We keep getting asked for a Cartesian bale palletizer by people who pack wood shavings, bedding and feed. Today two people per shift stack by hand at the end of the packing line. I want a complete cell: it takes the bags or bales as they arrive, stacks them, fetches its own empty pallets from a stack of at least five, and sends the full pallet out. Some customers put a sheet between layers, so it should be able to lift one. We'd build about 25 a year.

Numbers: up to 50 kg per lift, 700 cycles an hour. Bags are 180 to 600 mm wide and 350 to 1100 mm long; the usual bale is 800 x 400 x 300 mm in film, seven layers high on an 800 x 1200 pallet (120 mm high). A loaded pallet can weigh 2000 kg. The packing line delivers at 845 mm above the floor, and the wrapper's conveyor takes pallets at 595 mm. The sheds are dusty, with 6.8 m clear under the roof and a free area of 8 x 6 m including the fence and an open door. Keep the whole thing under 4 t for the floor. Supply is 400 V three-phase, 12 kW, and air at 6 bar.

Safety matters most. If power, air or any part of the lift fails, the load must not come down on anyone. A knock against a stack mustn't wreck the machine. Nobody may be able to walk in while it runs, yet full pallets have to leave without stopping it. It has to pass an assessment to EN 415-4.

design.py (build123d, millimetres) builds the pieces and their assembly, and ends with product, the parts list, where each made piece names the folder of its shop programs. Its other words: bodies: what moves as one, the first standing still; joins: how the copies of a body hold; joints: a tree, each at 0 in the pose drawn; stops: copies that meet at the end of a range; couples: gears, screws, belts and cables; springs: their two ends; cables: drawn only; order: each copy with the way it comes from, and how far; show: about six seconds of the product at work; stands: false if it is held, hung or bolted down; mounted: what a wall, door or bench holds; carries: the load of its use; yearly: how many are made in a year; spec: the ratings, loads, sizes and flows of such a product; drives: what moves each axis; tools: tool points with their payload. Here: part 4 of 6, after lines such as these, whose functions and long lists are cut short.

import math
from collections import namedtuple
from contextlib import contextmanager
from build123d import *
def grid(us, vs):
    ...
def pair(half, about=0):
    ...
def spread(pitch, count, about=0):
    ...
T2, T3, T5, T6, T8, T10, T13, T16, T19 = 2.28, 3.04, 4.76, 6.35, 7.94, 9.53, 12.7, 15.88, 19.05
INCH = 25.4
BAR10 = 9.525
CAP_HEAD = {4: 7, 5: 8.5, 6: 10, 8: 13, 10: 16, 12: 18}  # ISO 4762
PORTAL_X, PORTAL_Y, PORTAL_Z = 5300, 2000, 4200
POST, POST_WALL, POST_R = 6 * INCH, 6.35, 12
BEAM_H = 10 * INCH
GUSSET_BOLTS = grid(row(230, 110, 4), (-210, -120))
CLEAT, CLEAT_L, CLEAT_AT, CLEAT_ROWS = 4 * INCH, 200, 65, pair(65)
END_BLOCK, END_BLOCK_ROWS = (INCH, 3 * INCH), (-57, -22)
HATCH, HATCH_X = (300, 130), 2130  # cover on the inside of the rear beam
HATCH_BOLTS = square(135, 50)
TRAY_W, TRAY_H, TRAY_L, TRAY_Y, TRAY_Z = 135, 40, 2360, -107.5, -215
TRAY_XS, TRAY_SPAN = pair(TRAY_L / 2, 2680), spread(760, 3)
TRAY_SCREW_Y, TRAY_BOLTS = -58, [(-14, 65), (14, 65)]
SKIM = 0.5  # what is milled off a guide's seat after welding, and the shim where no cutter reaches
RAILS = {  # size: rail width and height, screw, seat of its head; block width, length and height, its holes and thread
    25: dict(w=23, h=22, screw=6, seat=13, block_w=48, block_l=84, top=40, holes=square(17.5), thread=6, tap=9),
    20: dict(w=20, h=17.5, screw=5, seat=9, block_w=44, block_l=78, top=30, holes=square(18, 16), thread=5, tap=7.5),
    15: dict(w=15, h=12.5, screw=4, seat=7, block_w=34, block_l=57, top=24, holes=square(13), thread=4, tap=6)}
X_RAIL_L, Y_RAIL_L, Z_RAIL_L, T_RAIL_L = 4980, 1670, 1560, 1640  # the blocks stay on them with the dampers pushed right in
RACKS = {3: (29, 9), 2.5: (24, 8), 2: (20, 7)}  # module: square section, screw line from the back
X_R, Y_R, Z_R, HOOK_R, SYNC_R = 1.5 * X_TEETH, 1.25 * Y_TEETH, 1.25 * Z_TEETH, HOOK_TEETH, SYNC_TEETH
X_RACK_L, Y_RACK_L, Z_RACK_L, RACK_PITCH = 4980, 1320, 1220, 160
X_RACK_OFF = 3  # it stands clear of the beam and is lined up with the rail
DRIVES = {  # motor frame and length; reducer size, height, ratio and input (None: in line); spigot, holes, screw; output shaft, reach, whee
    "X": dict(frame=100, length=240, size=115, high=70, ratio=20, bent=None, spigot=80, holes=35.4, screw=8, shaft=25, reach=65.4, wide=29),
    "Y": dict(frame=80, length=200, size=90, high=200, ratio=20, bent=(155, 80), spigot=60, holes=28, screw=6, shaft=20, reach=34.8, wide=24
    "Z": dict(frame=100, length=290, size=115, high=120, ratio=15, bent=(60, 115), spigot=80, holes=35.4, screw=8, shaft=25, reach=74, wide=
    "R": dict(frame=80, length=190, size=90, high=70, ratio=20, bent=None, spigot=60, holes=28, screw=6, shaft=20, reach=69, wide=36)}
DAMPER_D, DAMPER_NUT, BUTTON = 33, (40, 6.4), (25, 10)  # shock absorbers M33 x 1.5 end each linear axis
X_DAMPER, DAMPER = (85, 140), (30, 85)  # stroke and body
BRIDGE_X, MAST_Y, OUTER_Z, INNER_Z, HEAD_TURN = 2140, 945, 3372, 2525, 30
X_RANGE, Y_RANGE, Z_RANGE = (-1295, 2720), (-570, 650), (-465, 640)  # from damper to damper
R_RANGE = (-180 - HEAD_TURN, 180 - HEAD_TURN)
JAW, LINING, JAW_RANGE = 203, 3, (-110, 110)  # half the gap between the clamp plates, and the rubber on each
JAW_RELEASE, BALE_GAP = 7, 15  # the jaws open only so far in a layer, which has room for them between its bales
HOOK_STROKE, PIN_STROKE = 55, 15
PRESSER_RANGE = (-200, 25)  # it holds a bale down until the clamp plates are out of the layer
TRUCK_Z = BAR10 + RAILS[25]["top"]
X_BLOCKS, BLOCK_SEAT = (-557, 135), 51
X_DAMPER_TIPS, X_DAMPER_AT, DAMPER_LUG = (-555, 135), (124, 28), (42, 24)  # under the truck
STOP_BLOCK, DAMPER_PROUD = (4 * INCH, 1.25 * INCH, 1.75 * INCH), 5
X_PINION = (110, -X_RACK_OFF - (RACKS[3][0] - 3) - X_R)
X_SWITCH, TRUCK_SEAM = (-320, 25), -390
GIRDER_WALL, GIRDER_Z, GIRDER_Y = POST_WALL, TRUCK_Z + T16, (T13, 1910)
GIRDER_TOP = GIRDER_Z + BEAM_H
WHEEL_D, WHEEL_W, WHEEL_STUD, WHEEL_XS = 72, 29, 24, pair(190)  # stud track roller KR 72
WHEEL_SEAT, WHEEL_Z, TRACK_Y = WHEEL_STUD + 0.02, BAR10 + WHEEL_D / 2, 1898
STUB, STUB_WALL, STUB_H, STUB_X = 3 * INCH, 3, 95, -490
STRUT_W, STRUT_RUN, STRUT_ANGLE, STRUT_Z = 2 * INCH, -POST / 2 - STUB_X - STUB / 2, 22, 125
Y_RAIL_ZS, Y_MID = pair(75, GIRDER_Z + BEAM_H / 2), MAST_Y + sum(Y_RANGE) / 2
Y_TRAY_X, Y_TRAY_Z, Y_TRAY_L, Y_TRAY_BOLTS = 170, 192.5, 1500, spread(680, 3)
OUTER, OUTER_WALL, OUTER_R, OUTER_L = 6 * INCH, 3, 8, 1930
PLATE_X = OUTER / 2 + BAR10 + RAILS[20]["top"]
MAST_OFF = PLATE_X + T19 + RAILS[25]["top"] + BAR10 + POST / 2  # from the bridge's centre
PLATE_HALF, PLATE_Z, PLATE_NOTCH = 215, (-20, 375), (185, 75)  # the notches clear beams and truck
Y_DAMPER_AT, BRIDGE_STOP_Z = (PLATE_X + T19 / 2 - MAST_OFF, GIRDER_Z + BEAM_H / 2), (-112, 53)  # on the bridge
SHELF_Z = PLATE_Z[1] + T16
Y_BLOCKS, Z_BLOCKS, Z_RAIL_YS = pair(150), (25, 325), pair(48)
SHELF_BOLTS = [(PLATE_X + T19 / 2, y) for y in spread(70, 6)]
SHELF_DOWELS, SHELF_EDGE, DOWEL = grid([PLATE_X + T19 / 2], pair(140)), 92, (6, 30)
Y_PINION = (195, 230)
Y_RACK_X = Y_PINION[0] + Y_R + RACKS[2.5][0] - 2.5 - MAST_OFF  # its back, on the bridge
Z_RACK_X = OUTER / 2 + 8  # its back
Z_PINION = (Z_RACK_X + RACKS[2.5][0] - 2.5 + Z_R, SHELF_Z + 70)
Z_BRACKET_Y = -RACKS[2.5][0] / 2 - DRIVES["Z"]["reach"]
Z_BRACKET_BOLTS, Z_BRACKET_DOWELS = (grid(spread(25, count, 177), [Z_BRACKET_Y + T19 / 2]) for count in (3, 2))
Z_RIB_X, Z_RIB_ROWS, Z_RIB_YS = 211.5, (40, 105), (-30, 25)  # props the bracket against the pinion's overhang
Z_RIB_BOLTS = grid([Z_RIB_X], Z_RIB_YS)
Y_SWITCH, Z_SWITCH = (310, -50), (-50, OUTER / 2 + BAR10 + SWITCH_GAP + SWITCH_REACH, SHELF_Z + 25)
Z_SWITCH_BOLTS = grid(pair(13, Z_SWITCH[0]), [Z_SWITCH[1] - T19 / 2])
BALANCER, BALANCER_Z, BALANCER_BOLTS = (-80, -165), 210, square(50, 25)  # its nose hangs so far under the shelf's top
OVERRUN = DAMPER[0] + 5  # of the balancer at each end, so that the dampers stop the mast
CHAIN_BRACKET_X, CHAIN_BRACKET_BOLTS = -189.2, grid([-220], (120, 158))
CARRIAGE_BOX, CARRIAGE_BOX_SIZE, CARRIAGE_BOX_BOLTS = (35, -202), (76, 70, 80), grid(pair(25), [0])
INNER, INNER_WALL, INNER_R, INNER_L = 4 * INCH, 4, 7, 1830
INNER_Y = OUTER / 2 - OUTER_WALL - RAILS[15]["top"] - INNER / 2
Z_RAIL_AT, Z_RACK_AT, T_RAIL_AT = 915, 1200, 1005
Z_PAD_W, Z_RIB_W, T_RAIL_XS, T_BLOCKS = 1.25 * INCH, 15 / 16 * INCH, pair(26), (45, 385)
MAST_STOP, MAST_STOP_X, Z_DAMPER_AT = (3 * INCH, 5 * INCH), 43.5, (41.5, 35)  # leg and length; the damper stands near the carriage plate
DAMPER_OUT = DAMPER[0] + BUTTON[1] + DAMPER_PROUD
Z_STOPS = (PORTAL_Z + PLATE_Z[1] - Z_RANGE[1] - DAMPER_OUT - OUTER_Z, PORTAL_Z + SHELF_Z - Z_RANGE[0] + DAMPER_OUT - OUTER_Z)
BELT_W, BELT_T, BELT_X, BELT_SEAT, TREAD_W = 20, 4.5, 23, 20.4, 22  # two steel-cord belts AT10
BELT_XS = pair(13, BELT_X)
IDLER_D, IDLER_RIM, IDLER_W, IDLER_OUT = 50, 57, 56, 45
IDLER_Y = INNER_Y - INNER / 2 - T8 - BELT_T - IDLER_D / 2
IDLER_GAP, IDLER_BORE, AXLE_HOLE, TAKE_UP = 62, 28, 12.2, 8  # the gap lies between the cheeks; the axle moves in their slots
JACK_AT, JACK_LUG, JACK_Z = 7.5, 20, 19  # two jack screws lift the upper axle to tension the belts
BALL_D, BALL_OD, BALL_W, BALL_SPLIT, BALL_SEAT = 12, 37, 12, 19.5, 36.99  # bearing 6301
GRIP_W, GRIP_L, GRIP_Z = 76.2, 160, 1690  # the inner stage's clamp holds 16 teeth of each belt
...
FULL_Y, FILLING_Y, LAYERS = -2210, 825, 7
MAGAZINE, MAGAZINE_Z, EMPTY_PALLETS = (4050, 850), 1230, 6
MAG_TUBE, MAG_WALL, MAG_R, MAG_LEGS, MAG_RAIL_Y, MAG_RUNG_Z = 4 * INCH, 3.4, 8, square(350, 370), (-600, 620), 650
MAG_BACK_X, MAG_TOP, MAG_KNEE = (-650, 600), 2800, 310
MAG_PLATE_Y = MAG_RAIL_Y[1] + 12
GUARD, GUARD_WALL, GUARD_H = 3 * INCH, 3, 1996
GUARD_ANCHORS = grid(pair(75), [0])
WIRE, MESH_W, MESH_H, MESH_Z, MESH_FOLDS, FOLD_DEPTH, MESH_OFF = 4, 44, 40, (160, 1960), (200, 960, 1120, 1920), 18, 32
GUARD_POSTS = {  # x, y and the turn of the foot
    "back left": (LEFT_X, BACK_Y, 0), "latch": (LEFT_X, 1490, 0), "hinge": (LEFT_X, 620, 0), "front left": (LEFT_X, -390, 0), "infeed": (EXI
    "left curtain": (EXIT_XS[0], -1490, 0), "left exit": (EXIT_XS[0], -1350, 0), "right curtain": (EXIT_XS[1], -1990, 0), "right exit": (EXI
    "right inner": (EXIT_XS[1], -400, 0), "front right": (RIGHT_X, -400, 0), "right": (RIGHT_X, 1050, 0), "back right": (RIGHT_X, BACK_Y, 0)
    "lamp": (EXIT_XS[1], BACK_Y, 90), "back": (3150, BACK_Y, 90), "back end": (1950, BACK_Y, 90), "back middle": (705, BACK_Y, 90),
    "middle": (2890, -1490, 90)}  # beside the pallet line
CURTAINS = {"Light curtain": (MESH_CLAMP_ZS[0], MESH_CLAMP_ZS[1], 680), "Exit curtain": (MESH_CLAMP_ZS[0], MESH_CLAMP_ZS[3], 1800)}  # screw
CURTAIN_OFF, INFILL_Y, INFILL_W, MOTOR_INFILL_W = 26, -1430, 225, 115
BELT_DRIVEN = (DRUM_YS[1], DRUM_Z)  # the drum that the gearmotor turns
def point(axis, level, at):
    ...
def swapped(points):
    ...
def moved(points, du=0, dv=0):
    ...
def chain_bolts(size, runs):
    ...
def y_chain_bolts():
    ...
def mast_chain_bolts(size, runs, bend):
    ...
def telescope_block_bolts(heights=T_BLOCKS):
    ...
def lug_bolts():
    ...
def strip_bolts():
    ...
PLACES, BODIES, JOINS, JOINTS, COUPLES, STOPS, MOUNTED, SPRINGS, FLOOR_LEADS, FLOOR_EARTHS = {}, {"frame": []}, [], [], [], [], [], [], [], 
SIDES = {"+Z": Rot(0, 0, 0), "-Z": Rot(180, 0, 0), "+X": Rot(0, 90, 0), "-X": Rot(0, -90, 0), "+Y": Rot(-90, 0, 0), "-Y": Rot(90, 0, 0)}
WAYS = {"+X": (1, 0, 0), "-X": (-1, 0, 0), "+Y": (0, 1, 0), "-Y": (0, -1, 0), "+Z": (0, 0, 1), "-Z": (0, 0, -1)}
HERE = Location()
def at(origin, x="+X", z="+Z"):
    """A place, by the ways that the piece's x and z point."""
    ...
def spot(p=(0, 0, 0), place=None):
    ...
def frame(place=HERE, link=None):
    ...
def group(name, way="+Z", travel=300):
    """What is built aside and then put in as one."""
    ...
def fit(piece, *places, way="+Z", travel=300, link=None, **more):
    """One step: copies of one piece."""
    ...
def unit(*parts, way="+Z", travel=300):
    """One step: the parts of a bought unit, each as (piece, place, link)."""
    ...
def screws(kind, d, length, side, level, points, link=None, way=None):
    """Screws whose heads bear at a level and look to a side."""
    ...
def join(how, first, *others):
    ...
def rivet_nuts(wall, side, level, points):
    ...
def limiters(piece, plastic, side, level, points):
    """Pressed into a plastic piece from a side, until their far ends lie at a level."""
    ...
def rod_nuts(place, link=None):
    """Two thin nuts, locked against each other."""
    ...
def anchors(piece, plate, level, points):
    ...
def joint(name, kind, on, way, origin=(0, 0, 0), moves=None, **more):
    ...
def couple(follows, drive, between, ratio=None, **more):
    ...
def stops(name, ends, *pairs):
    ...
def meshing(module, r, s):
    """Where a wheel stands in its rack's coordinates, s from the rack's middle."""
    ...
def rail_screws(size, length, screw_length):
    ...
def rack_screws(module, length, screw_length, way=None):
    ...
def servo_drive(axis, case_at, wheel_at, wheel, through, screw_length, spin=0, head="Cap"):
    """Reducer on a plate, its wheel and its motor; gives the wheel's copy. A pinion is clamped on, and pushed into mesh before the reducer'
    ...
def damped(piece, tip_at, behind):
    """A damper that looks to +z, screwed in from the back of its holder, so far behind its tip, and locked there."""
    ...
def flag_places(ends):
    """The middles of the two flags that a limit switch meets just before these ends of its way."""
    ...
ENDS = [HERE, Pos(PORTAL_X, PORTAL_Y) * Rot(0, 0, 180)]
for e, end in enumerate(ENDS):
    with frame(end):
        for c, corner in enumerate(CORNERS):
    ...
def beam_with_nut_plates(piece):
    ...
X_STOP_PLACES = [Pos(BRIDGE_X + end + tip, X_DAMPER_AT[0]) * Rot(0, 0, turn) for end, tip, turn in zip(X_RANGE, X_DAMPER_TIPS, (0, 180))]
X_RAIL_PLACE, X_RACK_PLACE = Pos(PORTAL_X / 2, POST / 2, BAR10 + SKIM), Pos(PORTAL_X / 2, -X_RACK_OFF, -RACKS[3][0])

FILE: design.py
with frame(Pos(0, 0, PORTAL_Z)):
    with group("front beam", travel=400):
        beam = beam_with_nut_plates("Front beam")
        x_stops = fit("Stop block", *X_STOP_PLACES)
        join("weld", beam, x_stops, fit("X rail pad", Pos(PORTAL_X / 2, POST / 2)), fit("Rack ledge", Pos(0, X_RACK_OFF) * X_RACK_PLACE, way="-Y"),
             fit("Switch flag", *[Pos(BRIDGE_X + X_SWITCH[0] + x, X_SWITCH[1]) for x in flag_places(X_RANGE)]))
    with group("rear beam", travel=400):
        with frame(ENDS[1]):
            beam = beam_with_nut_plates("Rear beam")
        join("weld", beam, fit("Wheel track", Pos(PORTAL_X / 2, TRACK_Y)))
    for end in ENDS:
        with frame(end):
            for side, y, z_way in (("-Y", 0, "+Z"), ("+Y", PORTAL_Y, "-Z")):
                out = WAYS[side][1]
                screws("Button", 10, 30, side, y + out * T10, GUSSET_BOLTS)
                with frame(at((POST, y - out * POST, -BEAM_H / 2), z=z_way)):
                    fit("Corner cleat", way=(1, 1, 0))
                    for face in ("+X", "+Y"):
                        screws("Cap", 10, 30, face, BAR10, grid([CLEAT_AT], CLEAT_ROWS))
    with frame(Pos(PORTAL_X / 2 + HATCH_X, PORTAL_Y - POST, -BEAM_H / 2)):
        fit("Beam hatch", Pos(0, -T2), way="-Y")
        screws("Button", 6, 10, "-Y", -T2, HATCH_BOLTS)
    for x in (POST / 2, PORTAL_X - POST / 2):
        fit("Rack end block", Pos(x, 0), way="-Y")
        screws("Cap", 6, 35, "-Y", -END_BLOCK[0], grid([x], END_BLOCK_ROWS))
    for x in TRAY_XS:
        fit("Tray bracket", *[Pos(x + s, 0, TRAY_Z) for s in TRAY_SPAN], way="-Y")
        screws("Button", 6, 12, "-Y", -T5, [(x + s + dx, TRAY_Z + dz) for s in TRAY_SPAN for dx, dz in TRAY_BOLTS])
        fit("Cable tray", Pos(x, TRAY_Y, TRAY_Z))
        screws("Button", 5, 8, "+Z", TRAY_Z + T2, [(x + s, TRAY_SCREW_Y) for s in TRAY_SPAN])
    with frame(X_RACK_PLACE):
        x_rack = fit("X rack")
        rack_screws(3, X_RACK_L, 35)
    with frame(X_RAIL_PLACE):
        fit("X rail shim", Pos(0, 0, -SKIM))
        fit("X rail")
        rail_screws(25, X_RAIL_L, 20)
        for s in (BRIDGE_X + x - PORTAL_X / 2 for x in X_BLOCKS):
            fit("X block", Pos(s, 0), way=[((X_RAIL_L + RAILS[25]["block_l"]) / 2 + 2 - s, 0, 0), (0, 0, 100)], link="bridge")

# ---------------------------------------------------------------- Bridge
BRIDGE = Pos(BRIDGE_X, 0, PORTAL_Z)
X_CHAIN_PLACE = Pos(X_CHAIN_AT[0] - X_CHAIN_RUNS[0], X_CHAIN_AT[1], TRUCK_Z - X_CHAIN[1] / 2 - X_CHAIN[2])
Y_RACK_AT = Y_MID + Y_PINION[1]
Y_RACK_PLACE = at((Y_RACK_X, Y_RACK_AT, GIRDER_TOP + T13), "-Y")
X_DAMPER_PLACES = [at((tip, *X_DAMPER_AT), across, way) for tip, across, way in zip(X_DAMPER_TIPS, ("-Y", "+Y"), ("-X", "+X"))]
X_DAMPER_OUT = X_DAMPER[0] + BUTTON[1] + DAMPER_PROUD
Y_DAMPER_TIPS = [MAST_Y + end + side * PLATE_HALF for end, side in zip(Y_RANGE, (-1, 1))]
with frame(BRIDGE, "bridge"):
    joint("X", "slide", "frame", "+X", (0, POST / 2, BAR10), "bridge", range=X_RANGE, after={"Z": 550, "R": -HEAD_TURN})  # the head is lifted and turned square
    with group("bridge", travel=400):
        with group("bridge weldment"):
            truck = fit("Truck plate", Pos(0, 0, TRUCK_Z))
            arm = fit("Truck arm", Pos(0, 0, TRUCK_Z), way="-X")
            girder = fit("Bridge girder", Pos(0, 0, GIRDER_Z + BEAM_H / 2))
            cheek = fit("Front cheek", way="-Y")
            join("weld", girder, fit("Bridge stop", Pos(-POST / 2, Y_DAMPER_TIPS[0] - DAMPER_OUT, Y_DAMPER_AT[1]) * Rot(0, 0, 180), way="-X"))
            for plate, place in zip((arm, truck), X_DAMPER_PLACES):
                join("weld", plate, fit("Damper lug", place * Pos(0, 0, -X_DAMPER_OUT), way="-Z"))
            stub = fit("Strut foot", Pos(STUB_X, POST / 2, GIRDER_Z))
            strut = fit("Bridge strut", Pos(-(POST + STRUT_RUN) / 2, POST / 2, STRUT_Z + STRUT_RUN / 2 * math.tan(math.radians(STRUT_ANGLE))) * Rot(0, -STRUT_ANGLE, 0))
            join("weld", truck, arm, girder, cheek)
            join("weld", stub, arm, strut)
            join("weld", girder, cheek, strut, fit("Rear cheek", Pos(0, GIRDER_Y[1]), way="+Y"), fit("Y rack pad", Y_RACK_PLACE),
                 fit("Y rail pad", *[at((-POST / 2, Y_MID, z), "+Y", "-X") for z in Y_RAIL_ZS], way="-X"),
                 fit("Bridge flag", *[Pos(Y_SWITCH[0] - MAST_OFF, MAST_Y + Y_SWITCH[1] + y, GIRDER_TOP) * Rot(0, 0, 90) for y in flag_places(Y_RANGE)]))
        join("press", girder, fit("Girder grommet", Pos(POST / 2, GIRDER_HOLE_Y, Y_CABLE_Z) * SIDES["+X"], way="+X", travel=30))
        join("press", truck, fit("Truck grommet", Pos(RISER_X, X_CHAIN_AT[1], TRUCK_Z), travel=30))
        join("press", cheek, fit("Cheek grommet", Pos(0, 0, Y_CABLE_Z), way="-Y", travel=30))
        join("press", stub, fit("Guard cap", Pos(STUB_X, POST / 2, GIRDER_Z + STUB_H), travel=40))
        for k, x in enumerate(WHEEL_XS):
            with frame(at((x, GIRDER_Y[1], WHEEL_Z), z="-Y")):
                _, roller = unit(("Track roller stud",), ("Track roller", HERE, f"wheel {k + 1}"), travel=60)
                fit("Roller spacer", Pos(0, 0, -2 * T13), way="-Z", travel=50)
                fit("Roller nut", Pos(0, 0, -2 * T13) * SIDES["-Z"], way="-Z", travel=40)
                joint(f"wheel {k + 1}", "hinge", "bridge", "-Z", (0, 0, WHEEL_W / 2))
                couple(f"wheel {k + 1}", "X", [roller, "Wheel track-1"], friction=True)
        for z in Y_RAIL_ZS:
            with frame(at((-POST / 2 - BAR10, Y_MID, z), "+Y", "-X")):
                fit("Y rail")
                rail_screws(25, Y_RAIL_L, 20)
                for s in (MAST_Y + y - Y_MID for y in Y_BLOCKS):
                    fit("Y block", Pos(s, 0), way=[((Y_RAIL_L + RAILS[25]["block_l"]) / 2 + 2 - s, 0, 0), (0, 0, 100)], link="carriage")
        with frame(Y_RACK_PLACE):
            y_rack = fit("Y rack")
            rack_screws(2.5, Y_RACK_L, 25)
        x_dampers = [damped("X damper", place, X_DAMPER_OUT + T19) for place in X_DAMPER_PLACES]
        y_dampers = [damped("Damper", Pos(Y_DAMPER_AT[0], tip, Y_DAMPER_AT[1]) * SIDES[way], behind + T13)
                     for tip, way, behind in zip(Y_DAMPER_TIPS, ("+Y", "-Y"), (DAMPER_OUT, GIRDER_Y[1] - Y_DAMPER_TIPS[1]))]
        tray_bolts = [(Y_MID + y, Y_TRAY_Z + 45) for y in Y_TRAY_BOLTS]
        rivet_nuts(girder, "+X", POST / 2, tray_bolts)
        fit("Y chain tray", Pos(0, Y_MID, Y_TRAY_Z), way="+X")
        screws("Button", 6, 16, "+X", POST / 2 + T2, tray_bolts)
        fit("Limit switch", Pos(*X_SWITCH, GIRDER_Z), travel=40)
        pinion = servo_drive("X", Pos(*X_PINION, GIRDER_Z) * Rot(0, 0, 90), Pos(-BRIDGE_X, 0) * X_RACK_PLACE * meshing(3, X_R, BRIDGE_X + X_PINION[0] - PORTAL_X / 2), "X pinion", T16, 30)
        couple("X output", "X", [pinion, x_rack], math.degrees(1 / X_R))
    screws("Cap", 6, 22, "+Z", GIRDER_Z, [p for x in X_BLOCKS for p in moved(RAILS[25]["holes"], x, POST / 2)])
    fit("X chain", X_CHAIN_PLACE, in_place="threaded")  # each chain is laid link by link, and its other end is screwed to its tray or bracket
    screws("Cap", 5, 22, "+Z", GIRDER_Z, moved(chain_bolts(X_CHAIN, (0,)), *X_CHAIN_AT))
    stops("X", X_RANGE, *zip(x_dampers, x_stops))

# ---------------------------------------------------------------- Mast and carriage, built on a bench
CARRIAGE = BRIDGE * Pos(-MAST_OFF, MAST_Y)
OUTER_AT = Pos(0, 0, OUTER_Z - PORTAL_Z)
INNER_AT = Pos(0, INNER_Y, INNER_Z - PORTAL_Z)
Z_RACK_PLACE = at((Z_RACK_X, RACKS[2.5][0] / 2, Z_RACK_AT), "+Z", "-Y")
Z_STOP_PLACES = [at((MAST_STOP_X, OUTER / 2, z), *ways) for z, ways in zip(Z_STOPS, (("-Z", "+X"), ("+Z", "-X")))]
Y_CHAIN_PLACE = at((MAST_OFF + Y_TRAY_X, Y_CHAIN_Y + Y_CHAIN_RUNS[0], PLATE_Z[1] - Y_CHAIN[1] / 2 - Y_CHAIN[2]), "-Y")
PIN_PLACE = at((OUTER / 2 + T13, INNER_Y, PIN_Z), "+Y", "+X")
Z_CHAIN_PLACE = at((Z_CHAIN_X, *Z_CHAIN_AT), "-Z", "+X")
AIR_CHAIN_PLACE = at((-OUTER / 2 - AIR_CHAIN[1] / 2 - AIR_CHAIN[2], *AIR_CHAIN_AT), "-Z", "+X")
IDLER_PLACES = [Pos(BELT_X, IDLER_Y, -IDLER_OUT), Pos(BELT_X, IDLER_Y, OUTER_L + IDLER_OUT) * Rot(0, 180, 0)]
with frame(CARRIAGE, "carriage"):
    joint("Y", "slide", "bridge", "+Y", (PLATE_X, 0, GIRDER_Z + BEAM_H / 2), "carriage", range=Y_RANGE)
    joint("Z", "slide", "carriage", "+Z", (OUTER / 2, 0, GIRDER_Z), "outer stage", range=Z_RANGE)
    joint("telescope", "slide", "outer stage", "+Z", (0, INNER / 2, OUTER_Z - PORTAL_Z), "inner stage", range=Z_RANGE)
    with group("mast", "-X", 700):
        with frame(OUTER_AT, "outer stage"):
            with group("outer stage weldment"):
                tube = fit("Outer tube")
                cheeks = fit("Idler cheek", *[place * Pos(x, 0) for place in IDLER_PLACES for x in pair((IDLER_GAP + T6) / 2)], way="-Y")
                for cheek, turn in zip(cheeks[2:], (180, 0)):
                    with frame(IDLER_PLACES[1] * Rot(0, 0, turn)):
                        join("weld", cheek, fit("Jack lug", Pos(IDLER_GAP / 2 + T6, 0, JACK_Z), way="+X"))
                collar, gusset = fit("Mast collar", way="-Z"), fit("Collar gusset", Pos(-OUTER / 2, 0), way="-X")
                join("weld", collar, gusset)
                join("weld", tube, cheeks, collar, gusset, fit("Z rack rib", Z_RACK_PLACE, way="+X"), fit("Z rail pad", *[at((OUTER / 2, y, Z_RAIL_AT), "+Z", "+X") for y in Z_RAIL_YS], way="+X"),
                     fit("Mast stop", *Z_STOP_PLACES, way="+Y"), fit("Block doubler", *[Pos(0, OUTER / 2, z) for z in T_BLOCKS], way="+Y"),
                     fit("Mast flag", *[at((Z_SWITCH[0], OUTER / 2, z), "+Z", "+Y") for z in flag_places([PORTAL_Z + Z_SWITCH[2] - OUTER_Z - end for end in Z_RANGE])], way="+Y"),
                     fit("Arrest pad", PIN_PLACE, way="+X"), fit("Saddle tab", Pos(0, Z_CHAIN_AT[0] + T19 / 2), way="-X"))
            rivet_nuts(tube, "-X", -OUTER / 2, MAST_PLUGS)
            screws("Button", 6, 12, "-X", -OUTER / 2, MAST_PLUGS)
            with frame(Z_RACK_PLACE):
                z_rack = fit("Z rack", way="-Y")
                rack_screws(2.5, Z_RACK_L, 25, [(0, 0, 34), (0, -100, 0)])
            for y in Z_RAIL_YS:
                with frame(at((OUTER / 2 + BAR10, y, Z_RAIL_AT), "+Z", "+X")):
                    fit("Z rail")
                    rail_screws(20, Z_RAIL_L, 16)
                    for z in Z_BLOCKS:
                        fit("Z block", Pos(PORTAL_Z + z - OUTER_Z - Z_RAIL_AT, 0), way="+X", travel=1200, link="carriage")
            z_dampers = [damped("Damper", Pos(MAST_STOP_X + Z_DAMPER_AT[0], OUTER / 2 + Z_DAMPER_AT[1], z) * SIDES[way] * Pos(0, 0, DAMPER_OUT), DAMPER_OUT + T13) for z, way in zip(Z_STOPS, ("+Z", "-Z"))]
        with frame(INNER_AT, "inner stage"), group("inner stage", "-Z", 1100):
            with group("inner stage weldment"):
                tube = fit("Inner tube")
                join("weld", tube, fit("Mast foot", way="-Z"), fit("Belt seat", Pos(BELT_X, -INNER / 2, GRIP_Z) * SIDES["-Y"], way="-Y"),
                     fit("Catch strip", Pos(INNER / 2, 0), way="+X"), fit("End lug", Pos(-INNER / 2, 0, END_STOP_Z + 2 * INCH + OUTER_Z - INNER_Z + END_DROP), way="-X"))
            join("press", tube, fit("Motor cable grommet", Pos(point("Y", -INNER / 2, CABLE_HOLE)) * SIDES["-Y"], way="-Y", travel=30),
                 fit("Bus grommet", Pos(INNER / 2, *BUS_HOLE) * SIDES["+X"], way="+X", travel=30))
            for x in T_RAIL_XS:
                with frame(at((x, INNER / 2 - SKIM, T_RAIL_AT), "+Z", "+Y")):
                    fit("Telescope rail")
                    rail_screws(15, T_RAIL_L, 12)
                    for z in T_BLOCKS:
                        fit("Telescope block", Pos(OUTER_Z + z - INNER_Z - T_RAIL_AT, 0), way="+X", travel=1000, link="outer stage")
                    fit("Block shim", *[Pos(OUTER_Z + z - INNER_Z - T_RAIL_AT, 0, RAILS[15]["top"]) for z in T_BLOCKS], link="outer stage")
        with frame(OUTER_AT, "outer stage"):
            screws("Cap", 4, 18, "+Y", OUTER / 2 + T10, telescope_block_bolts())
            fit("End stop", Pos(OUTER_WALL - OUTER / 2, 0, END_STOP_Z), way="-Z", travel=100)
            screws("Button", 8, 20, "-X", -OUTER / 2, moved(END_STOP_BOLTS, 0, END_STOP_Z))
            idlers = []
            for name, place in zip(("lower idler", "upper idler"), IDLER_PLACES):
                with frame(place * SIDES["+X"]):
                    with group(name, "-Y"):
                        idlers.append(fit("Belt idler", link=name))
                        fit("Idler sleeve", Pos(0, 0, BALL_W - IDLER_W / 2))
                        for side in ("+Z", "-Z"):
                            with frame(SIDES[side] * Pos(0, 0, IDLER_W / 2 - BALL_W)):
                                join("press", idlers[-1], unit(("Idler bearing inner",), ("Idler bearing outer", HERE, name))[1])
                                fit("Idler spacer", Pos(0, 0, BALL_W))
                    screws("Cap", 12, 90, "-Z", -IDLER_GAP / 2 - T6, [(0, 0)])
                    fit("Lock nut", Pos(0, 0, IDLER_GAP / 2 + T6) * Rot(0, 0, 30), travel=30)
                joint(name, "hinge", "outer stage", "+X", tuple(place.position))
            belts = fit("Telescope belt", *[Pos(x, IDLER_Y) * SIDES["-X"] for x in BELT_XS], in_place="threaded")
            with frame(IDLER_PLACES[1]):
                screws("Cap", 8, 35, "+Z", CAP_HEAD[12] / 2 + 35, grid(pair(IDLER_GAP / 2 + T6 + JACK_AT), [0]))
            with frame(Pos(BELT_X, INNER_Y - INNER / 2 - T8, WINDOW_AT[1]) * SIDES["+Y"], "inner stage"):
                fit("Belt cap", way=[(0, 0, -22), (200, 0, 0)])
                screws("Countersunk", 6, 16, "-Z", -BAR10, GRIP_BOLTS)
            fit("Mast hatch", Pos(0, -OUTER / 2), way=[(0, -10, 0), (200, 0, 0)])
            screws("Button", 4, 6, "-Y", -OUTER / 2 - T3, MAST_HATCH_BOLTS)
            with frame(PIN_PLACE):
                arrest = unit(("Arrest cylinder",), ("Arrest pin", HERE, "arrest pin"))
                screws("Cap", 6, 20, "+Z", 8, PIN_BOLTS)
                joint("arrest pin", "slide", "outer stage", "-Z", range=(0, PIN_STROKE))
                stops("arrest pin", (0, PIN_STROKE), arrest, arrest)
        with group("dowelled plate", "+X"):
            join("press", fit("Carriage plate", Pos(PLATE_X, 0)), fit("Dowel", *[Pos(*p, SHELF_Z - DOWEL[1]) for p in SHELF_DOWELS], travel=32))
        screws("Cap", 5, 25, "+X", PLATE_X + T19, [p for centre in grid(Z_RAIL_YS, Z_BLOCKS) for p in moved(swapped(RAILS[20]["holes"]), *centre)])
        with group("drive shelf", [(0, 0, 20), (700, 0, 0)]):
            shelf = fit("Carriage shelf", Pos(0, 0, PLATE_Z[1]))
            fit("Limit switch", Pos(*Y_SWITCH, SHELF_Z), travel=40)
            pinion = servo_drive("Y", Pos(*Y_PINION, SHELF_Z) * Rot(0, 0, 180), Pos(MAST_OFF, -MAST_Y) * Y_RACK_PLACE * meshing(2.5, Y_R, Y_MID - MAST_Y), "Y pinion", T16, 30, 90)
            couple("Y output", "Y", [pinion, y_rack], -math.degrees(1 / Y_R))
        screws("Cap", 8, 35, "+Z", SHELF_Z, SHELF_BOLTS)
        fit("Switch holder", Pos(*Z_SWITCH[:2], SHELF_Z), way="+Y")
        screws("Cap", 5, 25, "-Z", PLATE_Z[1], Z_SWITCH_BOLTS)
        fit("Limit switch", Pos(*Z_SWITCH) * SIDES["+Y"], way="+Y", travel=40)
        with group("Z drive", [(15, 0, 0), (0, 0, 30), (500, 0, 0)]):
            fit("Z drive bracket", Pos(0, Z_BRACKET_Y, SHELF_Z))
            fit("Z drive rib", Pos(Z_RIB_X, 0, SHELF_Z), way="+Y")
            screws("Cap", 8, 35, "-Y", Z_BRACKET_Y, grid([Z_RIB_X], [SHELF_Z + z for z in Z_RIB_ROWS]))
            pinion = servo_drive("Z", at((Z_PINION[0], Z_BRACKET_Y, Z_PINION[1]), z="-Y"), OUTER_AT * Z_RACK_PLACE * meshing(2.5, Z_R, PORTAL_Z + Z_PINION[1] - OUTER_Z - Z_RACK_AT), "Z pinion", T19, 35, 90, "Button")
            couple("Z output", "Z", [pinion, z_rack], -math.degrees(1 / Z_R))
        join("press", shelf, fit("Dowel", *[Pos(*p, PLATE_Z[1]) for p in Z_BRACKET_DOWELS], way="-Z", travel=32))
        screws("Cap", 8, 30, "-Z", PLATE_Z[1], Z_BRACKET_BOLTS + Z_RIB_BOLTS)
        with frame(at((BELT_X, ANCHOR_Y, SHELF_Z + ANCHOR_L / 2), "-X", "+Y")):
            fit("Belt anchor", way="-Z")
            fit("Belt plate", way="+X", travel=100)
            screws("Cap", 6, 40, "-Z", -ANCHOR_T, ANCHOR_GRIP_BOLTS)
        screws("Cap", 8, 35, "-Z", PLATE_Z[1], ANCHOR_BOLTS)
        fit("Carriage box", Pos(*CARRIAGE_BOX, SHELF_Z))
        screws("Cap", 5, 25, "-Z", PLATE_Z[1], moved(CARRIAGE_BOX_BOLTS, *CARRIAGE_BOX))
        with frame(Pos(*BALANCER, SHELF_Z - BALANCER_Z) * SIDES["-Z"]):
            unit(("Balancer barrel",), ("Balancer rod", Pos(0, 0, Z_RANGE[1] + OVERRUN), "outer stage"), way="-Z", travel=1400)
            screws("Cap", 8, 25, "-Z", -BALANCER_Z - 12, BALANCER_BOLTS)
        rod_nuts(OUTER_AT * Pos(*BALANCER, -T13) * SIDES["-Z"], "outer stage")
    for y in Y_BLOCKS:
        screws("Cap", 6, 25, "-X", PLATE_X, [p for z in Y_RAIL_ZS for p in moved(RAILS[25]["holes"], y, z)], way=[(-40, 0, 0), (0, 0.8 * y, 0), (-500, 0, 0)])
    fit("Y chain", Y_CHAIN_PLACE, in_place="threaded")
    screws("Cap", 5, 22, "+Z", SHELF_Z, y_chain_bolts())
    with frame(OUTER_AT, "outer stage"):
        saddle = fit("Chain saddle", Pos(0, Z_CHAIN_AT[0]))
        limiters("Saddle limiter", saddle, "-Y", Z_CHAIN_AT[0] + T19 / 2, SADDLE_BOLTS)
        screws("Cap", 6, 25, "-Y", Z_CHAIN_AT[0] - T19 / 2, SADDLE_BOLTS)
        join("rests", fit("Z chain", Z_CHAIN_PLACE, in_place="threaded"), saddle)  # it runs over the saddle from the chain bracket into the inner tube; drawn rigid, without the screws of its ends
        fit("Air chain", AIR_CHAIN_PLACE, way="-X")
        for p in mast_chain_bolts(AIR_CHAIN, AIR_CHAIN_RUNS, AIR_CHAIN_AT):
            fit("Button screw M3x10", Pos(-OUTER / 2 - 6, *p) * SIDES["-X"], way=[(-30, 0, 0), (0, 300, 0)])
    fit("Chain bracket", Pos(0, 0, SHELF_Z), way="-X")
    screws("Cap", 6, 16, "+Z", SHELF_Z + T3, CHAIN_BRACKET_BOLTS)
    stops("Y", Y_RANGE, *[("Carriage plate-1", name) for name in y_dampers])
    stops("Z", Z_RANGE, *[(shelf, name) for name in z_dampers[::-1]])
    # The carriage holds the belts' outer run, so their inner run lifts the inner stage as far again
    COUPLES.append({"follows": "telescope", "drive": "Z", "ratio": 1, "cable": True})  # the cables are the belts' steel cords
    couple("upper idler", "lower idler", idlers[::-1], belt=belts[0])  # both turn with the Z axis

# ---------------------------------------------------------------- Wrist
WRIST = CARRIAGE * INNER_AT
with frame(WRIST, "inner stage"):
    joint("R", "hinge", "inner stage", "+Z", (0, 0, RING_Z), "wrist", range=R_RANGE)
    with group("wrist drive", "-Z", 400):
        fit("Wrist plate")
        small = servo_drive("R", Pos(R_MOTOR_X, 0) * Rot(0, 0, 180), Pos(R_MOTOR_X, 0, R_PULLEY_Z), "R motor pulley", T19, 30)
        fit("Wrist box", Pos(*WRIST_BOX))
        screws("Cap", 5, 30, "-Z", -T19, WRIST_BOX_BOLTS)
    with group("wrist bearing", "-Z"):
        fit("Bearing plate", Pos(0, 0, RING_Z))
        unit(("Roller ring outer", Pos(0, 0, RING_Z)), ("Roller ring inner", Pos(0, 0, RING_Z) * Rot(0, 0, HEAD_TURN), "wrist"), way="-Z")
        screws("Cap", 5, 25, "-Z", RING_Z - RING_W + RING_SINK[1], RING_OUTER)
        fit("Wrist pillar", *[Pos(x, y, RING_Z + T16) for x, y in PILLARS])
        screws("Button", 10, 40, "-Z", RING_Z - RING_SEAT, PILLARS)
        fit("Reference switch", Pos(*R_SWITCH, RING_Z + T16), travel=40)
        with frame(Pos(0, 0, HUB_Z) * Rot(0, 0, HEAD_TURN), "wrist"):
            with group("hub", "-Z"):
                hub = fit("Wrist hub")
                screws("Cap", 6, 12, "+Z", HUB_T, [R_FLAG])
            screws("Cap", 5, 25, "-Z", PILOT[1], RING_INNER)
            large = fit("R hub pulley", Pos(0, 0, R_PULLEY_Z - HUB_Z))
            join("clamp", hub, large)
            with group("tool plate", "-Z"):
                tool_plate = fit("Tool plate")
                join("press", tool_plate, fit("Centring ring"), fit("Tool dowel", Pos(*TOOL_DOWEL[0], -TOOL_PIN[1] / 2)))
            screws("Cap", 10, 25, "-Z", -T13, TOOL_BOLTS)
    screws("Cap", 10, 55, "+Z", T13, PILLARS)
    couple("R output", "R", [small, large], belt=fit("R belt", Pos(0, 0, R_PULLEY_Z + DRIVES["R"]["wide"] / 2), in_place="threaded"))

# ---------------------------------------------------------------- Head
HEAD = WRIST * Pos(0, 0, HEAD_Z) * Rot(0, 0, HEAD_TURN)
JAWS, HOOKS = {"jaw": 0, "second jaw": 180}, {"left hooks": 0, "right hooks": 180}
SYNC_RACK = at((-SYNC_R + 2 - RACKS[2][0], JAW + SYNC_END - SYNC_RACK_L / 2, CARRIER_Z + T3 + RACKS[2][0]), "-Y", "-Z")

with frame(HEAD, "head"):
    joint("collision", "slide", "wrist", "+Z", moves="head", range=(0, CRASH_GAP - BUFFER_L))  # it tips as well
    with group("head", "-Z"):
        fit("Head plate")
        for k, x in enumerate(JAW_BEAM_XS):
            with frame(Pos(x, 0)), group(f"jaw guide {k + 1}", "-Z"):
                fit("Jaw beam")
                with frame(at((0, 0, JAW_RAIL_Z), "+Y", "-Z")):
                    fit("Jaw rail")
                    rail_screws(15, JAW_RAIL_L, 16)
                    for jaw, turn in JAWS.items():
                        with frame(Rot(0, 0, turn), jaw):
                            for y in JAW_BLOCKS:
                                fit("Jaw block", Pos(JAW + y, 0), way="+X")
        fit("Rack keeper", *[Pos(*p) for p in KEEPERS], way="-Z")
        screws("Countersunk", 6, 25, "+Z", 0, grid(JAW_BEAM_XS, JAW_BEAM_YS) + KEEPERS)
        bumpers = fit("Buffer", *[Pos(*p) for p in BUMPERS], travel=30)
        for piece, centre, bolts in (*[("Collision switch", p, CRASH_BOLTS) for p in CRASH_SWITCHES], ("Valve island", VALVES_AT, VALVES_BOLTS), ("Head box", BOX_AT, BOX_BOLTS)):
            fit(piece, Pos(*centre))
            screws("Cap", 5, 25, "-Z", -T13, moved(bolts, *centre))
        with frame(Pos(SYNC_X, 0)):
            fit("Idler post", way="-Z")
            screws("Cap", 10, 30, "+Z", 0, [(0, 0)])
            idler = fit("Jaw idler", SYNC_RACK * meshing(2, SYNC_R, JAW + SYNC_END - SYNC_RACK_L / 2), way="-Z", link="jaw idler")
            fit("Shaft end washer", Pos(0, 0, CARRIER_Z + T3 - 3.1), way="-Z")
            screws("Cap", 6, 16, "-Z", CARRIER_Z + T3 - 3.1, [(0, 0)])
            joint("jaw idler", "hinge", "head", "+Z", (0, 0, CARRIER_Z))
        jaw_racks, jaw_cylinders = [], []
        for jaw, turn in JAWS.items():
            with frame(Rot(0, 0, turn)), frame(at((JAW_CYLINDER_X, JAW_CYLINDER_Y, -T13 - MOUNT_H), z="+Y")):
                jaw_cylinders.append(unit(("Jaw barrel",), ("Jaw rod", Pos(0, 0, -JAW_RANGE[0]), jaw), way="+Y"))
                screws("Cap", 6, 22, "-Y", -MOUNT_H - T13, grid(pair(MOUNT_HALF), JAW_MOUNTS))
        with group("presser", "-Z"):
            presser = unit(("Presser cylinder", Pos(0, 0, -T13)), ("Presser rods", Pos(0, 0, -T13), "presser"))
            fit("Presser plate", Pos(0, 0, BALE_TOP), way="-Z", link="presser")
            screws("Countersunk", 6, 16, "-Z", BALE_TOP, PAD_BOLTS, "presser")
        screws("Cap", 6, 22, "+Z", 0, PRESSER_BOLTS)
        joint("presser", "slide", "head", "+Z", (0, 0, -PRESSER_L), range=PRESSER_RANGE, after={"Z": 300, "jaw": 20, "bale": -PRESSER_RANGE[0]})
        stops("presser", PRESSER_RANGE, presser, presser)
        for jaw, turn in JAWS.items():
            with frame(Rot(0, 0, turn) * Pos(0, JAW), jaw):
                with group(jaw, [(0, 35, 0), (0, 0, -300)]):
                    fit("Jaw carrier", Pos(0, 0, CARRIER_Z))
                    fit("Jaw upright", *[Pos(x, 0) for x in UPRIGHT_XS], way="-Z")
                    screws("Cap", 8, 25, "+Z", CARRIER_Z, UPRIGHT_TOPS)
                    join("glue", fit("Clamp plate", way="+Y"), fit("Grip lining", way="-Y"))
                    fit("Clamp bar", Pos(0, T5), way="+Y")
                    screws("Button", 8, 30, "+Y", T5 + BAR10, grid(UPRIGHT_XS, CLAMP_ROWS))
                    fit("Jaw lug", Pos(JAW_CYLINDER_X, LUG_Y, CARRIER_Z))
                    screws("Cap", 6, 25, "-Z", CARRIER_Z - T10, lug_bolts())
                screws("Cap", 4, 14, "-Z", CARRIER_Z - T10, JAW_BLOCK_BOLTS)
                rod_nuts(Pos(JAW_CYLINDER_X, LUG_Y + T13, -T13 - MOUNT_H) * SIDES["+Y"])
                joint(jaw, "slide", "head", "+Y", (0, 0, JAW_RAIL_Z), range=JAW_RANGE)
        for (jaw, turn), cylinder in zip(JAWS.items(), jaw_cylinders):
            with frame(Pos(SYNC_X, 0) * Rot(0, 0, turn), jaw):
                fit("Rack shim", Pos(-SYNC_OFF, JAW, CARRIER_Z), way="+Y", travel=150)
                jaw_racks.append(fit("Jaw rack", SYNC_RACK, way=[(0, 0, 25), (0, 450, 0)]))
                screws("Cap", 5, 30, "+Z", CARRIER_Z + T3 + RACKS[2][0], [(-SYNC_OFF, JAW + y) for y in SYNC_BOLTS])
            stops(jaw, JAW_RANGE, cylinder, cylinder)
        couple("jaw idler", "jaw", [idler, jaw_racks[0]], -math.degrees(1 / SYNC_R))
        couple("second jaw", "jaw idler", [jaw_racks[1], idler], -math.radians(SYNC_R))

        with frame(at((HOOK_X, -(CYLINDERS[50]["dead"] + HOOK_STROKE) / 2, HOOK_Z), z="-Y")):
            hook_cylinder = unit(("Hook barrel",), ("Hook rod", HERE, "hook rod"), way="+Y")
            screws("Cap", 6, 22, "-Y", -MOUNT_H - T13, grid(pair(MOUNT_HALF), HOOK_MOUNTS))
            joint("hooks", "slide", "head", "+Z", moves="hook rod", range=(0, HOOK_STROKE), after={"Z": 300, "jaw": 20, "bale": 600})  # the jaws are empty
            stops("hooks", (0, HOOK_STROKE), hook_cylinder, hook_cylinder)
        for turn in (0, 180):
            for y in pair(HOOK_Y):
                with frame(Rot(0, 0, turn) * Pos(HEAD_X, y, HOOK_Z)):
                    housing = fit("Hook housing", way="+X")
                    screws("Countersunk", 6, 35, "+X", T19, HOUSING_BOLTS)
                    join("press", housing, fit("Hook bush", Pos(T19, 0) * SIDES["+X"], way="+X"))
        for hooks, turn in HOOKS.items():
            arms = Rot(0, 0, turn) * Pos(0, HOOK_Y, HOOK_Z) * Rot(HOOK_FOLD, 0, 0) * at((0, 0, 0), "-Y", "-X")
            shaft = fit("Hook shaft", arms * at((0, 0, 0), "-Z", "+X"), way="-X", travel=900, link=hooks)
            shoulder = HOOK_ROD + HOOK_STROKE / 2 * (-1 if turn else 1)
            rack_at = at((HOOK_X - RACKS[2][0] / 2, shoulder + T13 + HOOK_RACK_L / 2, HOOK_R + RACKS[2][0] - 2), "+Y", "+X")
            with frame(Pos(0, 0, HOOK_Z) * Rot(turn, 0, 0)):  # one rack lies over its gear and the other under
                gear = fit("Hook gear", rack_at * meshing(2, HOOK_R, HOOK_Y - rack_at.position.Y) * Pos(0, 0, RACKS[2][0] / 2), way="-X", link=hooks)
                join("clamp", shaft, gear, fit("Shaft collar", Pos(HEAD_X + T19 + 2.7, HOOK_Y) * SIDES["+X"], way="+X", link=hooks))
                with frame(Pos(HOOK_X, shoulder), "hook rod"):
                    fit("Rack link", way=[(0, 35, 0), (-100, 0, 0)])
                    rod_nuts(Pos(0, T13) * SIDES["+Y"])
                rack = fit("Hook rack", rack_at, way="-X", link="hook rod")
                screws("Cap", 8, 25, "-Y", shoulder, [(HOOK_X, HOOK_RACK_Z)], "hook rod")
                guide_bolts = grid([HOOK_Y + y for y in GUIDE_YS], [GUIDE_Z])
                limiters("Guide limiter", fit("Rack guide", Pos(-HEAD_X - T19, HOOK_Y), way="-X"), "-X", -HEAD_X - T19, guide_bolts)
                screws("Cap", 5, 50, "-X", -HEAD_X - T19 - RACK_GUIDE[0], guide_bolts)
                joint(hooks, "hinge", "head", "+X", (0, HOOK_Y, 0))
                couple(hooks, "hooks", [gear, rack], math.degrees(1 / HOOK_R) * (-1 if turn else 1))
        for side, x in zip(("+Z", "-Z"), HOOK_PLANES):
            for k, (hooks, turn) in enumerate(HOOKS.items()):
                arms = Rot(0, 0, turn) * Pos(0, HOOK_Y, HOOK_Z) * Rot(HOOK_FOLD, 0, 0) * at((0, 0, 0), "-Y", "-X")
                with frame(arms * SIDES[side] * Pos(0, 0, x), hooks):
                    hub = fit("Hook hub")
                    pin = fit("Spring pin", Pos(-18, 0, HOOK_PIN - HOOK_HUB_L) * SIDES["+X"], way="-X", travel=50)
                    join("press", pin, hub, f"Hook shaft-{k + 1}")
                    with group(f"{hooks} {side}"):
                        fit("Hook arm", Pos(0, 0, T8 / 2) * SIDES[side])
                        fit("Sheet cup", Pos(0, 0, T8))
                        screws("Button", 5, 16, "-Z", 0, CUP_BOLTS)
                    screws("Button", 5, 16, "+Z", T8, HOOK_BOLTS)
                    join("press", f"Hook shaft-{k + 1}", fit("Shaft plug", Pos(0, 0, T8), travel=20))
        springs = fit("Collision spring", *[Pos(*p) for p in STUDS])
    cones = []
    for k, p in enumerate(STUDS):
        with frame(Pos(*p)), group(f"stud {k + 1}", [(0, 0, STUD_L + 17), (1.2 * p[0], 1.2 * p[1], 0), (2 * p[0], 2 * p[1], 150)]):
            stud = fit("Collision stud")
            cones.append(fit("Seat cone", Pos(0, 0, STUD_L - CONE_RIM), way="-Z", travel=100))
            join("press", stud, cones[-1])
    stops("collision", (0, CRASH_GAP - BUFFER_L), (cones[0], tool_plate), (bumpers[0], tool_plate))
    SPRINGS.extend({"copy": name, "from": ["head", spot((*p, 0))], "to": ["wrist", spot((*p, CRASH_GAP))]} for name, p in zip(springs, STUDS))

# ---------------------------------------------------------------- Conveyors
HANDS = (HERE, Rot(0, 0, 180))


def chain(piece, x, start, end):
    """An endless chain in the plane x, from one wheel's (y, z) to another's."""
    angle = math.degrees(math.atan2(end[1] - start[1], end[0] - start[0]))
    return fit(piece, Pos(x, *start) * Rot(angle, 0, 0) * at((0, 0, 0), "+Y", "+X"), in_place="wound")


def rollers(piece, ys, z, shift=70):
    """Gives each roller's copy by its y; its body and its joint bear the same name."""
    names = {}
    for y in ys:
        name = f"{piece.lower()} {len(PLACES.get(piece, [])) + 1}"
        with frame(Pos(0, y, z)):
            names[y] = (name, unit((f"{piece} axle",), (piece, HERE, name), way=[(-shift, 0, 0), (0, 0, 200)])[1])
            joint(name, "hinge", "frame", "+X")
    return names


def belted(wheels, driver, belt):
    for name, wheel in wheels:
        if name != driver[0]:
            couple(name, driver[0], [wheel, driver[1]], belt=belt)


def chained(kind, wheels, inside, z, centre, motor):
    """The gearmotor's chain wraps the two rollers above it; from there a loop joins each roller to the next, on the two rows of sprockets in turn."""
    ys = list(wheels)
    first = sum(y < centre[0] for y in ys) - 1
    belted([wheels[y] for y in ys[first:first + 2]], motor, chain(f"{kind} drive chain", inside - SPROCKET_ROWS[0], centre, (centre[0] + 1, centre[1])))
    for k in (*range(first - 1, -1, -1), *range(first + 1, len(ys) - 1)):
        driver, driven = (ys[k + 1], ys[k]) if k < first else (ys[k], ys[k + 1])
        belted([wheels[driven]], wheels[driver], chain(f"{kind} chain", inside - SPROCKET_ROWS[(k - first) % 2], (ys[k], z), (ys[k + 1], z)))


def gearmotor(name, half, t, centre, piece="Gearmotor"):
    with frame(Pos(half, *centre)):
        motor = unit((piece,), (f"{piece} shaft", HERE, name), way="+X")
        screws("Button", 6, 12, "-X", -t, MOTOR_BOLTS)
        joint(name, "hinge", "frame", "+X")
        FLOOR_LEADS.append([spot(p) for p in ((126, -157, 122), (275, -157, 122))])
    return motor


def sensor(piece, side, half, y, z, lead=()):
    with frame(Pos(half, y, z)):
        rivet_nuts(side, "+X", 0, EYE_BOLTS)
        fit(piece, way="+X", travel=60)
        screws("Button", 6, 16, "+X", 5, EYE_BOLTS)
        if lead:
            FLOOR_LEADS.append([spot(p) for p in ((33, 0, PALLET_EYE_RISE if piece == "Pallet eye" else EYE_RISE), (33, 0, -110), *lead)])


def earthed(side, half, y, z):
    """The frame's own earth screw, in a hole that is left bare."""
    with frame(Pos(half, y, z)):
        rivet_nuts(side, "+X", 0, [(0, 0)])
        fit("Earth lug", Rot(-90, 0, 0), way="+X", travel=20)
        screws("Button", 6, 16, "+X", 3, [(0, 0)])
        FLOOR_EARTHS.append([spot(p) for p in ((5, -30, 0), (5, -60, 0), (60, -60, 0), (60, -60, EARTH_LANE_Z - z), (290, -60, EARTH_LANE_Z - z))])


def leg_frames(name, ys):
    with group(name):
        legs = [fit("Infeed leg", *[Pos(0, y) * hand * Pos(LEG_X, 0) for hand in HANDS]) for y in ys]
        for y, both in zip(ys, legs):
            join("weld", fit("Infeed rung", Pos(0, y, RUNG_Z)), both)
        for k, x in enumerate((LEG_X, -LEG_X)):
            if len(ys) > 1:
                join("weld", fit("Infeed stretcher", Pos(x, 0, STRETCHER_Z) * Rot(0, 0, 90)), [both[k] for both in legs])
            for y, both in zip(ys, legs):
                join("weld", both[k], fit("Leg plug", Pos(x, y, LEG_Z[0]), way="-Z"))
        MOUNTED.extend(fit("Infeed foot", *[Pos(x, y) for x in pair(LEG_X) for y in ys], way="-Z"))
        for y, both in zip(ys, legs):
            for leg, x in zip(both, (LEG_X, -LEG_X)):
                join("press", leg, fit("Leg cap", Pos(x, y, LEG_Z[1]), travel=40))
                rivet_nuts(leg, "+X" if x > 0 else "-X", math.copysign(INFEED_HALF - T3, x), grid([y], LEG_ROWS))


def infeed_side_on(name, piece, length, legs, k):
    with frame(HANDS[k] * Pos(INFEED_HALF, 0)), group(f"{name} side {k + 1}", "+X", 60):
        side = fit(piece)
        join("weld", side, fit("Joining tab", *[Pos(0, y) for y in pair((length - T3) / 2)], way="+X"))
        if (name, k) == ("table", 0):
            trough = fit("Chain trough", way="-X")
            join("weld", trough, side, fit("Trough end", Pos(0, TROUGH_Y[0]), way="-Y"))
            rivet_nuts(trough, "-X", TROUGH_X, TROUGH_BOLTS)
    screws("Button", 6, 16, ("+X", "-X")[k], (INFEED_HALF, -INFEED_HALF)[k], grid(legs, LEG_ROWS))
    return side


with frame(Pos(INFEED_X, TABLE_Y)), group("roller table"):
    for k, y in enumerate(TABLE_LEGS):
        leg_frames(f"table legs {k + 1}", [y])
    ys = spread(TABLE_PITCH, TABLE_ROLLERS)
    earthed(infeed_side_on("table", "Table side", TABLE_L, TABLE_LEGS, 0), INFEED_HALF, TABLE_EYE[0] + EYE_HALF, TABLE_EYE[1])
    table_motor = gearmotor("table", INFEED_HALF, T3, TABLE_MOTOR)
    wheels = rollers("Table roller", ys, TABLE_AXLE_Z, 7)
    infeed_side_on("table", "Table side", TABLE_L, TABLE_LEGS, 1)
    chained("Table", wheels, INFEED_HALF - T3, TABLE_AXLE_Z, TABLE_MOTOR, ("table", table_motor[1]))
    with frame(Pos(INFEED_HALF, 0)):
        fit("Chain cover", travel=100)
        screws("Button", 6, 16, "-X", TROUGH_X - T2, TROUGH_BOLTS)
    sensor("Reflector", "Table side-1", INFEED_HALF, -TABLE_EYE[0], TABLE_EYE[1])
    with frame(HANDS[1]):
        sensor("Photocell", "Table side-2", INFEED_HALF, *TABLE_EYE, [(-60, 0, -110), (-60, -1515, -110)])


def belt_side_on(k):
    side = infeed_side_on("belt", "Belt side", BELT_L, BELT_LEGS, k)
    if not k:
        with group("slider bed"):
            bed = fit("Slider bed")
            for hand in HANDS:
                with frame(hand):
                    rivet_nuts(bed, "+X", INFEED_HALF - T3, BED_BOLTS)
    with frame(HANDS[k]):
        screws("Button", 6, 16, "+X", INFEED_HALF, BED_BOLTS)
        rivet_nuts(side, "+X", INFEED_HALF, strip_bolts() + grid(GUIDE_ROD_YS, GUIDE_CLAMP_ROWS))
        for y in STRIP_YS:
            limiters("Strip limiter", fit("Slide strip", Pos(INFEED_HALF, y)), "+X", INFEED_HALF, moved(STRIP_BOLTS, y))
        screws("Button", 6, 35, "+X", INFEED_HALF + STRIP, strip_bolts())
        sensor(("Reflector", "Photocell")[k], side, INFEED_HALF, (2 * k - 1) * BELT_EYE[0], BELT_EYE[1], [(120, 0, -110)] * k)


with frame(Pos(INFEED_X, BELT_Y) * HANDS[1]), group("pick-up belt", [(0, 0, 300), (-300, 0, 0), (0, -2000, 0)]):
    leg_frames("belt legs", BELT_LEGS)
    belt_side_on(0)
    earthed("Belt side-1", INFEED_HALF, BELT_EYE[0] - EYE_HALF, BELT_EYE[1])
    belt_motor = gearmotor("belt", INFEED_HALF, T3, BELT_MOTOR)
    wheels = rollers("Belt drum", DRUM_YS, DRUM_Z)
    belted(wheels.values(), wheels[BELT_DRIVEN[0]], fit("Infeed belt", Pos(0, 0, DRUM_Z) * at((0, 0, 0), "+Y", "+X"), in_place="threaded"))
    belt_side_on(1)
    for k, hand in enumerate(HANDS):
        with frame(hand * Pos(INFEED_HALF, 0)):
            clamps = fit("Guide clamp", *[Pos(0, y) for y in GUIDE_ROD_YS], way="+X", travel=30)
            screws("Button", 6, 20, "+X", 8, grid(GUIDE_ROD_YS, GUIDE_CLAMP_ROWS))
            with frame(Pos(GUIDE_RAIL_X + T6 - INFEED_HALF, 0, GUIDE_ROD_Z)), group(f"side guide {k + 1}", [(-110, 0, 0), (0, 0, 200)]):
                rail = fit("Guide rail", Rot(0 if k else 180, 0, 0))
                rods = fit("Guide rod", *[Pos(0, y) for y in GUIDE_ROD_YS], way="+X")
            join("weld", rail, rods)
            JOINS.extend([clamp, rod, "clamp"] for clamp, rod in zip(clamps, rods))
    belted([wheels[BELT_DRIVEN[0]]], ("belt", belt_motor[1]), chain("Drum drive chain", INFEED_HALF - T3 - SPROCKET_ROWS[0], BELT_MOTOR, BELT_DRIVEN))
with frame(Pos(INFEED_X, TABLE_Y + TABLE_L / 2)):  # the belt's braced stand steadies the table
    tab_bolts = grid(pair(INFEED_HALF + TAB_BOLT[0]), TAB_BOLT[1:])
    screws("Cap", 10, 20, "-Y", -T3, tab_bolts)
    fit("Tab nut", *[Pos(x, T3, z) * SIDES["+Y"] for x, z in tab_bolts], way="+Y", travel=20)


def line_side_on(n, k):
    with frame(HANDS[k] * Pos(LINE_HALF, 0)), group(f"line side {2 * n + k + 1}", "+X", 100):
        side = fit(("Line drive side", "Line side")[k])
        for way, y in zip((-1, 1), LINE_FEET):
            rib, lug = fit("Line rib", Pos(0, y - way * (LUG + T6) / 2), way="+X"), fit("Foot lug", Pos(0, y), way="+X")
            join("weld", side, rib, lug)
            join("weld", rib, lug)
        if n != 1:
            join("weld", side, fit("End tab", Pos(-T5, (n - 1) * (1 - 2 * k) * (LINE_L - 1 - T8) / 2), way="-X"))
        if n == 0:
            join("weld", side, fit(("Motor infill", "Exit infill")[k], Pos(0, (2 * k - 1) * (LINE_YS[0] - INFILL_Y)), way="+X"))
        MOUNTED.extend(fit("Line foot", *[Pos(LUG / 2, y) for y in LINE_FEET], way="-Z"))
    return side


line_motors = []
for n, centre in enumerate(LINE_YS):
    with frame(Pos(LINE_X, centre)), group(f"line section {n + 1}"):
        ys = spread(LINE_PITCH, LINE_ROLLERS)
        drive_side = line_side_on(n, 0)
        earthed(drive_side, LINE_HALF, *LINE_EARTH)
        line_motors.append(gearmotor(f"line {n + 1}", LINE_HALF, T5, LINE_MOTOR, "Line gearmotor"))
        chained("Line", rollers("Line roller", ys, LINE_AXLE_Z), LINE_HALF - T5, LINE_AXLE_Z, LINE_MOTOR, (f"line {n + 1}", line_motors[n][1]))
        with frame(Pos(LINE_HALF, 0)):
            fit("Line guard", way="-Z", travel=290)
            screws("Button", 6, 10, "-Z", LINE_Z[0] - T2, LINE_GUARD_BOLTS)
        fit("Line tie", *[Pos(0, y, z) for y, z in LINE_TIES], way="-X", travel=100)
        plain_side = line_side_on(n, 1)
        for side in ("+X", "-X"):
            screws("Cap", 12, 30, side, WAYS[side][0] * LINE_HALF, LINE_TIES)
        for y in (MUTING_YS[1:], MUTING_YS, ())[n]:  # one sees the pallet arrive at the pick-up place, and two mute the exit curtain
            sensor("Pallet eye", drive_side, LINE_HALF, y, LINE_EYE[1], [(260, 0, -110)])
        if n != 1:
            with frame(HANDS[n // 2] * Pos(0, 0.5 - LINE_L / 2)):
                fit("Line end plate", way="-Y", travel=60)
                screws("Cap", 8, 12, "-Y", -T3, LINE_END_BOLTS)
with frame(Pos(LINE_X, LINE_YS[-1])):
    sensor("Photocell", drive_side, LINE_HALF, *LINE_EYE, [(200, 0, -110)])
    with frame(HANDS[1]):
        sensor("Reflector", plain_side, LINE_HALF, -LINE_EYE[0], LINE_EYE[1])

# ---------------------------------------------------------------- Pallet magazine
with frame(Pos(*MAGAZINE)):
    level, xs, ys = MAGAZINE_Z - MAG_TUBE / 2, pair(MAG_LEGS[-1][0]), pair(MAG_LEGS[-1][1])
    with group("magazine"):
        back = fit("Magazine back rail", Pos(0, MAG_RAIL_Y[1] + MAG_TUBE / 2, level))
        table_rails = fit("Magazine rail", *[Pos(x, 0, level) for x in xs], way="-Y")
        join("weld", back, table_rails)
        for name in fit("Magazine rung", *[Pos(0, y, level) for y in ys]):
            join("weld", name, table_rails)
        legs, feet = [], []
        for (x, y), rail in zip(MAG_LEGS, [table_rails[0]] * 2 + [table_rails[1]] * 2):
            legs.append(fit("Magazine leg", Pos(x, y), way="-Z"))
            feet.append(fit("Magazine foot", Pos(x, y), way="-Z"))
            corner = Pos(x, y, MAGAZINE_Z - MAG_TUBE) * Rot(0, 0, 90 if y < 0 else -90) * Pos(MAG_TUBE / 2, 0)
            knee = fit("Magazine knee", corner * Rot(0, -45, 0) * Pos(0, 0, LEG / 2 - MAG_KNEE / math.sqrt(2)), way="+X" if x > 0 else "-X")
            join("weld", legs[-1], rail, feet[-1], knee)
            join("weld", rail, knee)
        for k, y in enumerate(ys):
            join("weld", fit("Magazine rung", Pos(0, y, MAG_RUNG_Z), way="-Z"), legs[k], legs[k + 2])
        upright_at = (MAG_BACK_X[1] - GUARD / 2 - 8, MAG_PLATE_Y + T3 + GUARD / 2)
        upright = fit("Magazine upright", Pos(*upright_at))
        guide = fit("Stack guide", Pos(0, MAG_PLATE_Y))
        join("weld", back, upright, guide)
        join("weld", guide, upright, fit("Stack corner", Pos(PALLET[0] / 2 + 12, MAG_PLATE_Y) * Rot(0, 0, -90)))
    for rail, x in zip(table_rails, xs):
        join("press", rail, fit("Magazine cap", Pos(x, MAG_RAIL_Y[0], level) * SIDES["-Y"], way="-Y", travel=40))
    for x, side in zip(MAG_BACK_X, ("-X", "+X")):
        join("press", back, fit("Magazine cap", Pos(x, MAG_RAIL_Y[1] + MAG_TUBE / 2, level) * SIDES[side], way=side, travel=40))
    join("press", upright, fit("Guard cap", Pos(*upright_at, MAG_TOP), travel=40))
    for foot, centre in zip(feet, MAG_LEGS):
        anchors("Guard anchor", foot, T8, moved(GUARD_ANCHORS, *centre))
    under = table_rails
    for k in range(EMPTY_PALLETS):
        pallet = fit("Pallet", Pos(0, 0, MAGAZINE_Z + k * PALLET[2]))
        join("rests", pallet, under)
        under = pallet


# ---------------------------------------------------------------- Loads: three bales a layer, turned about from layer to layer
def load(name, centre, count, link="frame"):
    with frame(Pos(LINE_X, centre, LINE_AXLE_Z + LINE_ROLLER / 2), link), group(name, travel=100):
        pallet = fit("Pallet")
        below = [(pallet, 0, 0, PALLET[0], PALLET[1])]
        for layer in range(math.ceil(count / 3)):
            way = -1 if layer % 2 else 1
            across, lengthwise = (BALE[1] + BALE_GAP) / 2, (BALE[0] + BALE_GAP) / 2
            spots = [*[(x, way * across, BALE[1], BALE[0]) for x in pair(across)], (0, -way * lengthwise, BALE[0], BALE[1])][:count - 3 * layer]
            bales = [fit("Bale", Pos(x, y, PALLET[2] + layer * BALE[2]) * Rot(0, 0, 90 * (wide < long))) for x, y, wide, long in spots]
            for bale, (x, y, wide, long) in zip(bales, spots):
                join("rests", bale, [other for other, u, v, w, l in below if abs(x - u) < (wide + w) / 2 - 100 and abs(y - v) < (long + l) / 2 - 100])
            below = [(bale, *s) for bale, s in zip(bales, spots)]


load("full pallet", FULL_Y, 3 * LAYERS)
load("filling pallet", FILLING_Y, 5, "load")
joint("load", "slide", "frame", "-Y", (LINE_X, FILLING_Y, LINE_AXLE_Z + LINE_ROLLER / 2), range=(0, LINE_L), loose=True)


# ---------------------------------------------------------------- Guards
def guard_at(name):
    return Pos(*GUARD_POSTS[name][:2])


def guard_post(name):
    return f"Guard post-{list(GUARD_POSTS).index(name) + 1}"


def post_nuts(name, face, heights):
    with frame(face):
        rivet_nuts(guard_post(name), "+X", GUARD / 2, grid([0], heights))


def mesh_clamps(face, heights, chord, lift=WIRE):
    """Clamps on the +x face of a post, their straight edge toward chord; each bridges the panel's wires and squeezes them."""
    with frame(face):
        fit("Mesh clamp", *[at((GUARD / 2 + lift, 0, z), chord, "+X") for z in heights], way="+X", travel=40)
        screws("Button", 6, 20 if lift else 16, "+X", GUARD / 2 + lift + T3, grid([0], heights))


for name, (x, y, turn) in GUARD_POSTS.items():
    with frame(Pos(x, y)):
        with frame(Rot(0, 0, turn)):
            with group(name + " post", travel=100):
                foot, post = fit("Guard foot"), fit("Guard post")
                join("weld", foot, post)
            anchors("Guard anchor", foot, T8, GUARD_ANCHORS)
        join("press", post, fit("Signal lamp" if name == "lamp" else "Guard cap", Pos(0, 0, GUARD_H), travel=40))
# The low curtain watches the bare floor beside the line from 260 to 900 high, and is neither blanked nor muted.
for piece, name, turn, flip in (("Light curtain", "right curtain", 90, 0), ("Light curtain", "middle", -90, 0), ("Exit curtain", "middle", 90, 0), ("Exit curtain", "left curtain", 90, 180)):
    low, top, length = CURTAINS[piece]
    post_nuts(name, guard_at(name) * Rot(0, 0, turn), (low, top))
    with frame(guard_at(name) * Rot(0, 0, turn) * Pos(GUARD / 2, 0)):
        fit(piece, Pos(0, 0, (low + top) / 2) * Rot(flip, 0, 0), way="+X", travel=15)
        screws("Button", 6, 16, "+X", 4, grid([0], (low, top)))
        y, away = (-CURTAIN_OFF, -130) if flip else (CURTAIN_OFF, -130 if (name, turn) == ("middle", 90) else 130)
        FLOOR_LEADS.append([spot(p) for p in ((30, y, (low + top - length) / 2), (30, y, 100), (30, away, 100))])
